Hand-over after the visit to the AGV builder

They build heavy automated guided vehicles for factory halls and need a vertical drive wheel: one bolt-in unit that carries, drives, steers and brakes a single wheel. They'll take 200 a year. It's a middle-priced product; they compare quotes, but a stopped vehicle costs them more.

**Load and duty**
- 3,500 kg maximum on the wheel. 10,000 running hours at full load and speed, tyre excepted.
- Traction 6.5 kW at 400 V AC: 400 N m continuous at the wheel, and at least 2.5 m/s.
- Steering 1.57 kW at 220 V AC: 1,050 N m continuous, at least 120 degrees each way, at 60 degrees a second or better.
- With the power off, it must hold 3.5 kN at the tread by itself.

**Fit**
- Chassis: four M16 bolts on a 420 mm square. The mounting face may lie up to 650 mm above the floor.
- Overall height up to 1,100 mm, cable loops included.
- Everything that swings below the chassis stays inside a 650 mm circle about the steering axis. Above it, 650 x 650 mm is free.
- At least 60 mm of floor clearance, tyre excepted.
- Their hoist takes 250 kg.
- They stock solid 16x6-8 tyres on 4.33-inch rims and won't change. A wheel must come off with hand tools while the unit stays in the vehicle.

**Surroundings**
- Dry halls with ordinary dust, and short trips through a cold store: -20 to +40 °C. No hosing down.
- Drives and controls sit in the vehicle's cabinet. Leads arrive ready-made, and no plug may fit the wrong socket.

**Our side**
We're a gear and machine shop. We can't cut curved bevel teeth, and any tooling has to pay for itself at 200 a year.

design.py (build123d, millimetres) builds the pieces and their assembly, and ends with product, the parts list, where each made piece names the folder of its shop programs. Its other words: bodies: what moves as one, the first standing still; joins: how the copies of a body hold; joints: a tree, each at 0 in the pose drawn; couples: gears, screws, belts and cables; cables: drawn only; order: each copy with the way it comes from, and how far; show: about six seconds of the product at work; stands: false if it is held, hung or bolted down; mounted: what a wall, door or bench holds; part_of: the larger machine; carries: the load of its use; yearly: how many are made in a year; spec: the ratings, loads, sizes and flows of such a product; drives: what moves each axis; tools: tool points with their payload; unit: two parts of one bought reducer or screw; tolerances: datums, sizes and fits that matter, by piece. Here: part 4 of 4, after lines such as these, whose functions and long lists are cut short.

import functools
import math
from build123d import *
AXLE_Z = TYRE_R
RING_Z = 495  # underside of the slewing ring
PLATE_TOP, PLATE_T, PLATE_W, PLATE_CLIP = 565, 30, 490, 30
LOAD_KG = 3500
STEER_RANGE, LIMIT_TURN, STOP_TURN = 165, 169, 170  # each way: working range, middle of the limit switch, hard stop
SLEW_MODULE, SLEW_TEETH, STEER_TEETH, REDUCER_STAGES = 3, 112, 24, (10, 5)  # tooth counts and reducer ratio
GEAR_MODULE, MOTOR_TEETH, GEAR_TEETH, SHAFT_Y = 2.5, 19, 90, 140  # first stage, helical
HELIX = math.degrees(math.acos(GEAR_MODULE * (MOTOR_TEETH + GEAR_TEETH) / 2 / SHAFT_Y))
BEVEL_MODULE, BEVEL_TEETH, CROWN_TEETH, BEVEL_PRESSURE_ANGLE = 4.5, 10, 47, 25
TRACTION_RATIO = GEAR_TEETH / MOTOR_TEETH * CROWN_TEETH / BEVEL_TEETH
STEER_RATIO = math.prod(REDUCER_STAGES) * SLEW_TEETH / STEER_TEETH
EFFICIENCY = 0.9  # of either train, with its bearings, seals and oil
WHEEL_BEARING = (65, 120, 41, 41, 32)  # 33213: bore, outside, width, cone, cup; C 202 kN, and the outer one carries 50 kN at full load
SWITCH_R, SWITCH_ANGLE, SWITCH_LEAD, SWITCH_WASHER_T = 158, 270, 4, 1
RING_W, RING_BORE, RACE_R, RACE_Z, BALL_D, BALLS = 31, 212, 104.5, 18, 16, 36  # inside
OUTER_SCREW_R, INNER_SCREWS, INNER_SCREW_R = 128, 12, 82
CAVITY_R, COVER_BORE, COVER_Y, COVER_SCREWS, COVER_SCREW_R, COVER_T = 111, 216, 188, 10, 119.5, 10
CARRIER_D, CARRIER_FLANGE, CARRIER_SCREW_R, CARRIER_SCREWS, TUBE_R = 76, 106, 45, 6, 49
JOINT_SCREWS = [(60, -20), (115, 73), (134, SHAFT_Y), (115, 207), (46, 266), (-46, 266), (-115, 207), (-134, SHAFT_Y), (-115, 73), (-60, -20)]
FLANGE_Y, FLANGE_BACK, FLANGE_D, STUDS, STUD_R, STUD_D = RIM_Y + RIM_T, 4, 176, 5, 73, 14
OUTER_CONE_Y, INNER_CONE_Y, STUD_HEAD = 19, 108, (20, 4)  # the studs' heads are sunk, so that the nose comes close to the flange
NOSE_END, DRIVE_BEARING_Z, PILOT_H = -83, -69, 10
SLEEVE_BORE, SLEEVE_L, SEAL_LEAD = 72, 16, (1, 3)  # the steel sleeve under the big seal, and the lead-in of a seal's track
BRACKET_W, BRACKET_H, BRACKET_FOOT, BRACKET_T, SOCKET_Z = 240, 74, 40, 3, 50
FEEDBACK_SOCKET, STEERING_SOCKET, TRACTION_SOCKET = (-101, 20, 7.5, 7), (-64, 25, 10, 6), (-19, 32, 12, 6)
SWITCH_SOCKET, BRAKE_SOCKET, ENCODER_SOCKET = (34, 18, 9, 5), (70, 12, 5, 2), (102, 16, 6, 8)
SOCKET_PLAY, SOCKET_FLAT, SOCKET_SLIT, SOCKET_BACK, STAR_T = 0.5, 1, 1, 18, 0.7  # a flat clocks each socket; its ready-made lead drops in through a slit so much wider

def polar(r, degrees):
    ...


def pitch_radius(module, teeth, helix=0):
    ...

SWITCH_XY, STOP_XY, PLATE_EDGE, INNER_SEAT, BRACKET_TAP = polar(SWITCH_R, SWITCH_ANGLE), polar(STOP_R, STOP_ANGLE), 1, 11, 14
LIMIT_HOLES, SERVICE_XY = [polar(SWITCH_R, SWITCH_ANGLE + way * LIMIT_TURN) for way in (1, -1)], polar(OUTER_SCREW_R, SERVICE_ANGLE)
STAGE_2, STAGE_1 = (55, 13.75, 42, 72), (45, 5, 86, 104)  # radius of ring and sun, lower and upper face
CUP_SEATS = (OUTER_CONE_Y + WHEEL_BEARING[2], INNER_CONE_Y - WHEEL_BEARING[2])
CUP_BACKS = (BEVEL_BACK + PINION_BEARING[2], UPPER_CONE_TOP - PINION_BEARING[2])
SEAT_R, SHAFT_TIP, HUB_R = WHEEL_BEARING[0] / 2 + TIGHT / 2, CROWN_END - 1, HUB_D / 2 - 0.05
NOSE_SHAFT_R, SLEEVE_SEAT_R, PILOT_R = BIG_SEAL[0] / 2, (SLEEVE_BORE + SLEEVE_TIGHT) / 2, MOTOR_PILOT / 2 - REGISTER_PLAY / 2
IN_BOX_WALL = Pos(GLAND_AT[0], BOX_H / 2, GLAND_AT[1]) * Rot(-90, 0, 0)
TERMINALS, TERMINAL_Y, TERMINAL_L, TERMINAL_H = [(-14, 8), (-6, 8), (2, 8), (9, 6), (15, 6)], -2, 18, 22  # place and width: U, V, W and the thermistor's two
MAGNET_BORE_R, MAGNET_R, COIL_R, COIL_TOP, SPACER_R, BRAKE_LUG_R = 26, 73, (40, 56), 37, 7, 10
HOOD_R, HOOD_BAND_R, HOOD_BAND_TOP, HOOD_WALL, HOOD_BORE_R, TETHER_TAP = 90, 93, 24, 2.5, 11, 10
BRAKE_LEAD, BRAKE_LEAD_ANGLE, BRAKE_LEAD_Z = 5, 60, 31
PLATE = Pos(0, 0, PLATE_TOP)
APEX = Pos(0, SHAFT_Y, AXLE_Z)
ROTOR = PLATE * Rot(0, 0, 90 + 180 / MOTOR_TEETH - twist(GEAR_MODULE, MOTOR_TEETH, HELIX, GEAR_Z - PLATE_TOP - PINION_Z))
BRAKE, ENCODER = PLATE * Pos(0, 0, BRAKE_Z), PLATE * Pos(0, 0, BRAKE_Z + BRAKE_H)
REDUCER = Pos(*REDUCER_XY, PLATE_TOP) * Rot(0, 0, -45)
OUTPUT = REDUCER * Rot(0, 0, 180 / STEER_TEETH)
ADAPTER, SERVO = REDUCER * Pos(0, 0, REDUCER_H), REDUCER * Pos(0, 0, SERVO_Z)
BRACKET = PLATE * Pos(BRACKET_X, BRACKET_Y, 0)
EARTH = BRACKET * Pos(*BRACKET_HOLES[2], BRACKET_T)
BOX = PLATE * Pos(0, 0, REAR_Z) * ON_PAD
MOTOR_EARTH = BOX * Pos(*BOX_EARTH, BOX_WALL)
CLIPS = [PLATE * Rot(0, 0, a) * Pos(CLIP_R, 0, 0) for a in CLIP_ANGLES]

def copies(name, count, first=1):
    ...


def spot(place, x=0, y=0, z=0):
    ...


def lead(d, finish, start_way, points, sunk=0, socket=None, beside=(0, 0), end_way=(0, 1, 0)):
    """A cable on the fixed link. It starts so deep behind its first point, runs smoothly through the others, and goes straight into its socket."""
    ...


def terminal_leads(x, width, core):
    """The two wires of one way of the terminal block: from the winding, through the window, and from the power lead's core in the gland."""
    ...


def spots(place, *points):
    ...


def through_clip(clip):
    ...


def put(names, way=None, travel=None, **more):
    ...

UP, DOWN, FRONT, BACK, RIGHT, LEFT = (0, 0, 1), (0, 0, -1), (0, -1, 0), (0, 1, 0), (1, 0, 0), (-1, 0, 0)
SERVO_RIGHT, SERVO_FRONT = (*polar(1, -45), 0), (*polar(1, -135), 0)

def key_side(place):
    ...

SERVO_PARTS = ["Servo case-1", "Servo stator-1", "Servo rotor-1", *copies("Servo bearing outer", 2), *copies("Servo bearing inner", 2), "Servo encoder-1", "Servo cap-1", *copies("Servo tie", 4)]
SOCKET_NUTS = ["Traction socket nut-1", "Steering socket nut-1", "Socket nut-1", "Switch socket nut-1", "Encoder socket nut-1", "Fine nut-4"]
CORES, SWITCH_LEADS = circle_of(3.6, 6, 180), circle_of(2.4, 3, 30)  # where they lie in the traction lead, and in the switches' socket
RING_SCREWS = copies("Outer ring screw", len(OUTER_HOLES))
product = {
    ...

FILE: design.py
    "joints": [
        {"name": "steer", "type": "hinge", "on": "frame", "moves": "steered", "at": [0, 0, RING_Z + RACE_Z], "axis": UP, "range": [-STEER_RANGE, STEER_RANGE]},
        {"name": "wheel", "type": "hinge", "on": "steered", "moves": "wheel", "at": [0, sum(CUP_SEATS) / 2, AXLE_Z], "axis": BACK},
        {"name": "pinion shaft", "type": "hinge", "on": "steered", "moves": "pinion shaft", "at": spot(APEX, z=sum(CUP_BACKS) / 2), "axis": UP},
        # The rotor's bearings sit in the fixed motor, on the steering axis; its angle is counted from the steered housing, whose gear it drives
        {"name": "traction rotor", "type": "hinge", "on": "steered", "moves": "traction rotor", "at": spot(PLATE), "axis": UP},
        {"name": "steering pinion", "type": "hinge", "on": "frame", "moves": "steering pinion", "at": spot(REDUCER), "axis": UP},
        {"name": "reducer carrier", "type": "hinge", "on": "frame", "moves": "reducer carrier", "at": spot(REDUCER, z=STAGE_1[2]), "axis": UP},
        {"name": "servo rotor", "type": "hinge", "on": "frame", "moves": "servo rotor", "at": spot(SERVO), "axis": UP},
    ],
    "couples": [
        {"follows": "pinion shaft", "drive": "wheel", "ratio": CROWN_TEETH / BEVEL_TEETH, "between": ["Bevel pinion shaft-1", "Crown gear-1"]},
        {"follows": "traction rotor", "drive": "pinion shaft", "ratio": -GEAR_TEETH / MOTOR_TEETH, "between": ["Motor pinion-1", "Helical gear-1"]},
        {"follows": "steering pinion", "drive": "steer", "ratio": -SLEW_TEETH / STEER_TEETH, "between": ["Steering pinion-1", "Slewing outer ring-1"]},
        {"follows": "reducer carrier", "drive": "steering pinion", "ratio": REDUCER_STAGES[1], "between": ["Reducer carrier-1", "Reducer output-1"], "unit": True},
        {"follows": "servo rotor", "drive": "reducer carrier", "ratio": REDUCER_STAGES[0], "between": ["Reducer input-1", "Reducer carrier-1"], "unit": True},
    ],
    # Traction: 20 N m x 22.26 x 0.9, 3,105 rpm / 22.26 = 3.0 m/s. Steering: 5 N m x 233 x 0.9, 3,000 rpm / 233.
    "drives": [
        {"joint": "wheel", "by": ["Traction stator-1", "Traction rotor-1"], "rated": round(20 * TRACTION_RATIO * EFFICIENCY), "peak": round(50 * TRACTION_RATIO * EFFICIENCY),
         "speed": int(3105 * 6 / TRACTION_RATIO), "brake": True, "with": "steer"},
        {"joint": "steer", "by": ["Servo stator-1", "Servo rotor-1"], "rated": round(5 * STEER_RATIO * EFFICIENCY), "peak": round(10 * STEER_RATIO * EFFICIENCY), "speed": int(3000 * 6 / STEER_RATIO)},
    ],
    "tools": [{"on": "Mounting plate-1", "at": [0, 0, PLATE_TOP], "payload_kg": LOAD_KG}],
    # Both servo drives, the brake output and the stop circuit stand in the vehicle's cabinet; every lead ends at the connector bracket.
    #   400 V AC, 13 A (32 A peak), traction drive -> Traction socket -> 4 x 2.5 + 2 x 0.5 mm2 shielded -> gland -> Terminal block -> winding and thermistor
    #   220 V AC, 6 A (12 A peak), steering drive  -> Steering socket -> 4 x 1.5 + 2 x 0.5 mm2 shielded -> Power plug -> winding and thermistor
    #   24 V DC, 2.1 A, brake output               -> Small socket -> 2 x 0.75 mm2 -> brake coil; without current the springs apply it
    #   5 V DC, 0.2 A each, from the drives        -> Encoder socket -> traction encoder; Signal socket -> Feedback plug -> servo encoder
    #   24 V DC, 60 mA, three controller inputs    -> Switch socket (plus, minus, three signals) -> home switch and the two limit switches
    #   Protective earth                           -> the fourth core of each power lead -> Earth lug-2 on the rear shield, and the servo's frame;
    #                                                 the traction socket's earth pin -> Earth lug-1 on the plate
    #   The cabinet fuses each drive; each trips on overcurrent and on its motor's thermistor. A limit switch trips at 167 degrees, and the drive stands 2 degrees later.
    #   The vehicle's stop button takes torque off both drives on two channels and cuts the brake coil. No lead crosses a joint.
    "cables": [
        lead(7.5, "black rubber", UP, [*spots(SERVO, (122, -1, 169), (118, 2.8, 184), (108, 12.4, 192), (95, 23, 192), (72, 39, 180), (45, 57, 147), (21, 80, 70)),
                                       (-134, -30, 710), (-112, 76, 632)], 11, FEEDBACK_SOCKET),
        lead(10, "black rubber", UP, [*spots(SERVO, (157, 0, 122), (153, -4, 141), (141, -15, 155), (121, -25, 160), (100, -25, 158), (84, -15, 154), (65, 31, 141), (50, 72, 72)),
                                      (-108, -62, 740), (-114, 30, 668), (-58, 114, 638)], 21, STEERING_SOCKET),
        lead(12, "orange rubber", DOWN, [spot(BOX * IN_BOX_WALL, z=26), (24, 144, 634), (44, 175, 617)], 35, TRACTION_SOCKET),
        *[wire for (x, width), core in zip(TERMINALS, CORES) for wire in terminal_leads(x, width, core)],
        lead(3, "#9bb02c plastic", UP, [spot(BOX * IN_BOX_WALL, *CORES[5], -9), spot(BOX, 20, 26, 16), spot(MOTOR_EARTH, 20, 0, STAR_T + 2.5)], end_way=LEFT),
        lead(BRAKE_LEAD, "black rubber", (*polar(1, BRAKE_LEAD_ANGLE), 0), [spot(BRAKE, *polar(HOOD_R, BRAKE_LEAD_ANGLE), BRAKE_LEAD_Z), (62, 106, 798), (82, 122, 720), (122, 150, 628)],
             HOOD_R - COIL_R[1], BRAKE_SOCKET),
        lead(6, "green rubber", (*polar(1, 55), 0), [spot(ENCODER, *polar(29, 55), 16), (48, 68, 890), (80, 102, 840), (104, 120, 720), (152, 148, 630)], socket=ENCODER_SOCKET),
        lead(SWITCH_LEAD, "#c9c2b4 plastic", UP, [(*SWITCH_XY, 590), (-32, -141, 615), (-53, -114, 609), (-104, -72, 590), (-142, -34, 572), through_clip(CLIPS[0]), (-136, 59, 568),
                                                  through_clip(CLIPS[1]), (-50, 134, 570), (56, 126, 572), (102, 160, 598)], socket=SWITCH_SOCKET, beside=SWITCH_LEADS[0]),
        lead(SWITCH_LEAD, "#c9c2b4 plastic", UP, [(*LIMIT_HOLES[1], 590), (-24, 152, 603), (-10, 146, 608), (18, 138, 599), (62, 138, 592), (96, 170, 608)], socket=SWITCH_SOCKET, beside=SWITCH_LEADS[1]),
        lead(SWITCH_LEAD, "#c9c2b4 plastic", UP, [(*LIMIT_HOLES[0], 590), (35, 153, 602), (50, 152, 607), (84, 163, 613)], socket=SWITCH_SOCKET, beside=SWITCH_LEADS[2]),
        lead(3, "#9bb02c plastic", RIGHT, [spot(EARTH, 20, 0, STAR_T + 2.5), *spots(BRACKET, (40, -36, 7), (30, -52, 12), (0, -50, 24), (TRACTION_SOCKET[0], -SOCKET_BACK, SOCKET_Z - 11))]),
    ],
    "order": [
        put("Lower housing-1"),
        put(["Wheel bearing cup-1", "Wheel bearing cone-1"], FRONT, 60),
        put("Wheel seal-1", FRONT, 30),
        {"group": "hub", "steps": [put("Wheel shaft-1"), put(copies("Wheel stud", STUDS), BACK, 70)]},
        put("@hub", FRONT, 160),
        put("Wheel spacer-1", BACK, 150),
        put(["Wheel bearing cup-2", "Wheel bearing cone-2"], BACK, 130),
        put("Crown shim-1", BACK, 100),
        put("Crown gear-1", BACK, 100),
        put("Crown washer-1", BACK, 60),
        put("Wedge washer-1", BACK, 50),
        put("Crown bolt-1", BACK, 80),
        {"group": "carrier", "steps": [
            put("Bevel pinion shaft-1"),
            put(["Pinion bearing cup-1", "Pinion bearing cone-1"], UP, 180),
            put("Pinion spacer-1", UP, 160),
            put("Bearing carrier-1", UP, 180),
            put(["Pinion bearing cup-2", "Pinion bearing cone-2"], UP, 80)]},
        put("Carrier shim-1", UP, 20),
        put("@carrier", UP, 180),
        put(copies("Carrier screw", CARRIER_SCREWS), UP, 30),
        put("Helical gear-1", UP, 60),
        put("Gear washer-1", UP, 30),
        put("Gear nut-1", UP, 30),
        {"group": "cover", "steps": [put("Side cover-1"), put("Cover ring-1", FRONT, 20), put("Oil plug-1", BACK, 20)]},
        put("@cover", BACK, 30),
        put(copies("Cover screw", COVER_SCREWS), BACK, 40),
        put(copies("Dowel", 2), UP, 30),
        put("Upper housing-1", UP, 60),  # on a bead of liquid sealant, which isn't drawn
        put(copies("Housing screw", len(JOINT_SCREWS)), UP, 80),
        put("Big seal-1", UP, 20),
        put(["Slewing outer ring-1", "Slewing inner ring-1"], UP, 30),
        put(RING_SCREWS, UP, 50),
        put("Stop dog-1", UP, 20),
        put(["Dog screw-1", "Grease nipple-1"], UP, 35),
        put("Target washer-1", UP, 10),
        put("Small screw-4", UP, 20),
        {"group": "plate", "steps": [put("Mounting plate-1"), put("Stop block-1", DOWN, 20), put("Stop nut-1", UP, 20), put("Stop screw-1", UP, 60)]},
        put("@plate", UP, 30),
        put(copies("Inner ring screw", INNER_SCREWS), UP, 60),
        {"group": "motor", "steps": [
            put("Drive shield-1"),
            put("Seal sleeve-1", DOWN, 25),
            put(["Drive bearing outer-1", "Drive bearing inner-1"], UP, 110),
            put("Bearing circlip-1", UP, 100),
            {"group": "rotor", "steps": [put("Rotor shaft-1"), put("Traction rotor-1", UP, 300), put("Motor fan-1", UP, 220),
                                         put(["Rear bearing outer-1", "Rear bearing inner-1"], UP, 150)]},
            put("@rotor", UP, 160),
            put("Shaft circlip-1", DOWN, 55),
            put(["Traction stator-1", *copies("Winding head", 2)], UP, 340),
            put("Wave spring-1", UP, 130),
            put("Rear shield-1", UP, 220),
            put(copies("Tie rod", 4), UP, 230),
            put(copies("Tie nut", 4), UP, 90),
            put(["Terminal box-1", "Terminal block-1"], BACK, 20),
            put("Earth washer-2", BACK, 60),
            put("Earth lug-2", BACK, 60),
            put(copies("Box screw", 5), BACK, 70),
            put("Motor gland-1", DOWN, 20),
            put("Terminal lid-1", BACK, 20),  # once the winding's leads and the power lead are in their terminals
            put(copies("Lid screw", 4), BACK, 20),
            put("Brake key-1", key_side(ROTOR), 20),
            put("Brake hub-1", UP, 110),
            put("Hub circlip-1", UP, 90),
            put(["Brake body-1", "Brake hood-1", "Brake coil-1", "Brake armature-1", *copies("Brake spring", 4), "Brake disc-1"], UP, 130),
            put(copies("Brake screw", 4), UP, 110),
            put(["Encoder case-1", "Encoder board-1", "Encoder hub-1"], UP, 40),
            put(["Encoder hub screw-1", *copies("Encoder screw", 2)], UP, 40),
            put("Encoder cap-1", UP, 10),
            put("Motor seal-1", DOWN, 45),
            put("Gear key-1", key_side(ROTOR), 20),
            put("Motor pinion-1", DOWN, 40),
            put("Pinion washer-1", DOWN, 20),
            put("Sunk screw-1", DOWN, 30)]},
        put("@motor", UP, 140, lead=round(2 * math.pi * pitch_radius(GEAR_MODULE, MOTOR_TEETH, HELIX) / math.tan(math.radians(HELIX)), 1), at=spot(PLATE)),
        put(copies("Motor screw", 4), UP, 40),
        put(["Home switch-1", *copies("Limit switch", 2)], UP, 50),
        put(copies("Switch washer", 3), UP, 40),
        put(copies("Fine nut", 3), UP, 40),
        put("Access plug-2", UP, 20),
        {"group": "reducer", "steps": [
            put(["Reducer case-1", "Reducer output-1", "Reducer carrier-1", "Reducer input-1"]),
            put("Steering key-1", key_side(OUTPUT), 20),
            put("Steering pinion-1", DOWN, 60),
            put("Steering washer-1", DOWN, 20),
            put("Steering screw-1", DOWN, 40)]},
        put("@reducer", UP, 90),
        put(copies("Reducer screw", 4), UP, 130),
        put("Motor adapter-1", UP, 70),
        put(copies("Adapter screw", 4), UP, 100),
        put(SERVO_PARTS, UP, 70),
        put(copies("Servo screw", 4), UP, 120),
        put("Clamp screw-1", SERVO_FRONT, 80),
        put("Access plug-1", SERVO_FRONT, 20),
        put(["Feedback dust cap-1", "Power dust cap-1"], SERVO_RIGHT, 40),
        put(["Feedback plug-1", "Feedback plug nut-1"], SERVO_RIGHT, 30),
        put(["Power plug-1", "Power plug nut-1"], SERVO_RIGHT, 30),
        put("Connector bracket-1", UP, 20),
        put("Earth washer-1", UP, 20),
        put("Earth lug-1", UP, 20),
        put(copies("Small screw", 3), UP, 80),
        put(["Traction socket-1", "Steering socket-1", "Signal socket-1", "Switch socket-1", "Encoder socket-1", "Small socket-1"], BACK, 30),
        put(SOCKET_NUTS, FRONT, 25),
        put(copies("Lead clip", 2), UP, 15),
        put(copies("Clip screw", 2), UP, 20),
        {"group": "tyre", "steps": [put("Tyre-1"), put("Inner rim-1", BACK, 100), put("Outer rim-1", FRONT, 70), put(copies("Rim screw", STUDS), FRONT, 60)]},
        put("@tyre", FRONT, 160),
        put(copies("Wheel nut", STUDS), FRONT, 60),
        put(["Oil plug-2", "Vent plug-1"], BACK, 20),  # after 80W-90 oil is filled up to the plug's hole, about 4.4 litres
        put("Breather-1", UP, 12),
    ],
    "show": [
        {"move": {"wheel": 360}, "seconds": 1.5},
        {"move": {"steer": 90, "wheel": 540}, "seconds": 1.5},
        {"move": {"steer": -90, "wheel": 900}, "seconds": 2.5},
        {"move": {"steer": 0, "wheel": 1080}, "seconds": 1.5},
    ],
    "tolerances": {"Drive shield": {"features": [{"at": [SLEEVE_SEAT_R, 0, NOSE_END + SLEEVE_L / 2], "size": "h7"}]},
                   "Wheel shaft": {"features": [{"at": [SEAT_R, 0, OUTER_CONE_Y + WHEEL_BEARING[3] / 2], "size": [0, 0.019]}]}},  # 65 n6: the cones turn under a heavy load
    "carries": [{"on": ["Tyre-1"], "newtons": round(LOAD_KG * 9.81), "way": UP}],
    "stands": False,
    "mounted": ["Mounting plate-1"],
    "part_of": "automated guided vehicle",
    "spec": {"grams": 233000, "volts": 400, "watts": 8070, "loads": [{"joint": "wheel", "newton_metres": 400}, {"joint": "steer", "newton_metres": 1050}]},
}
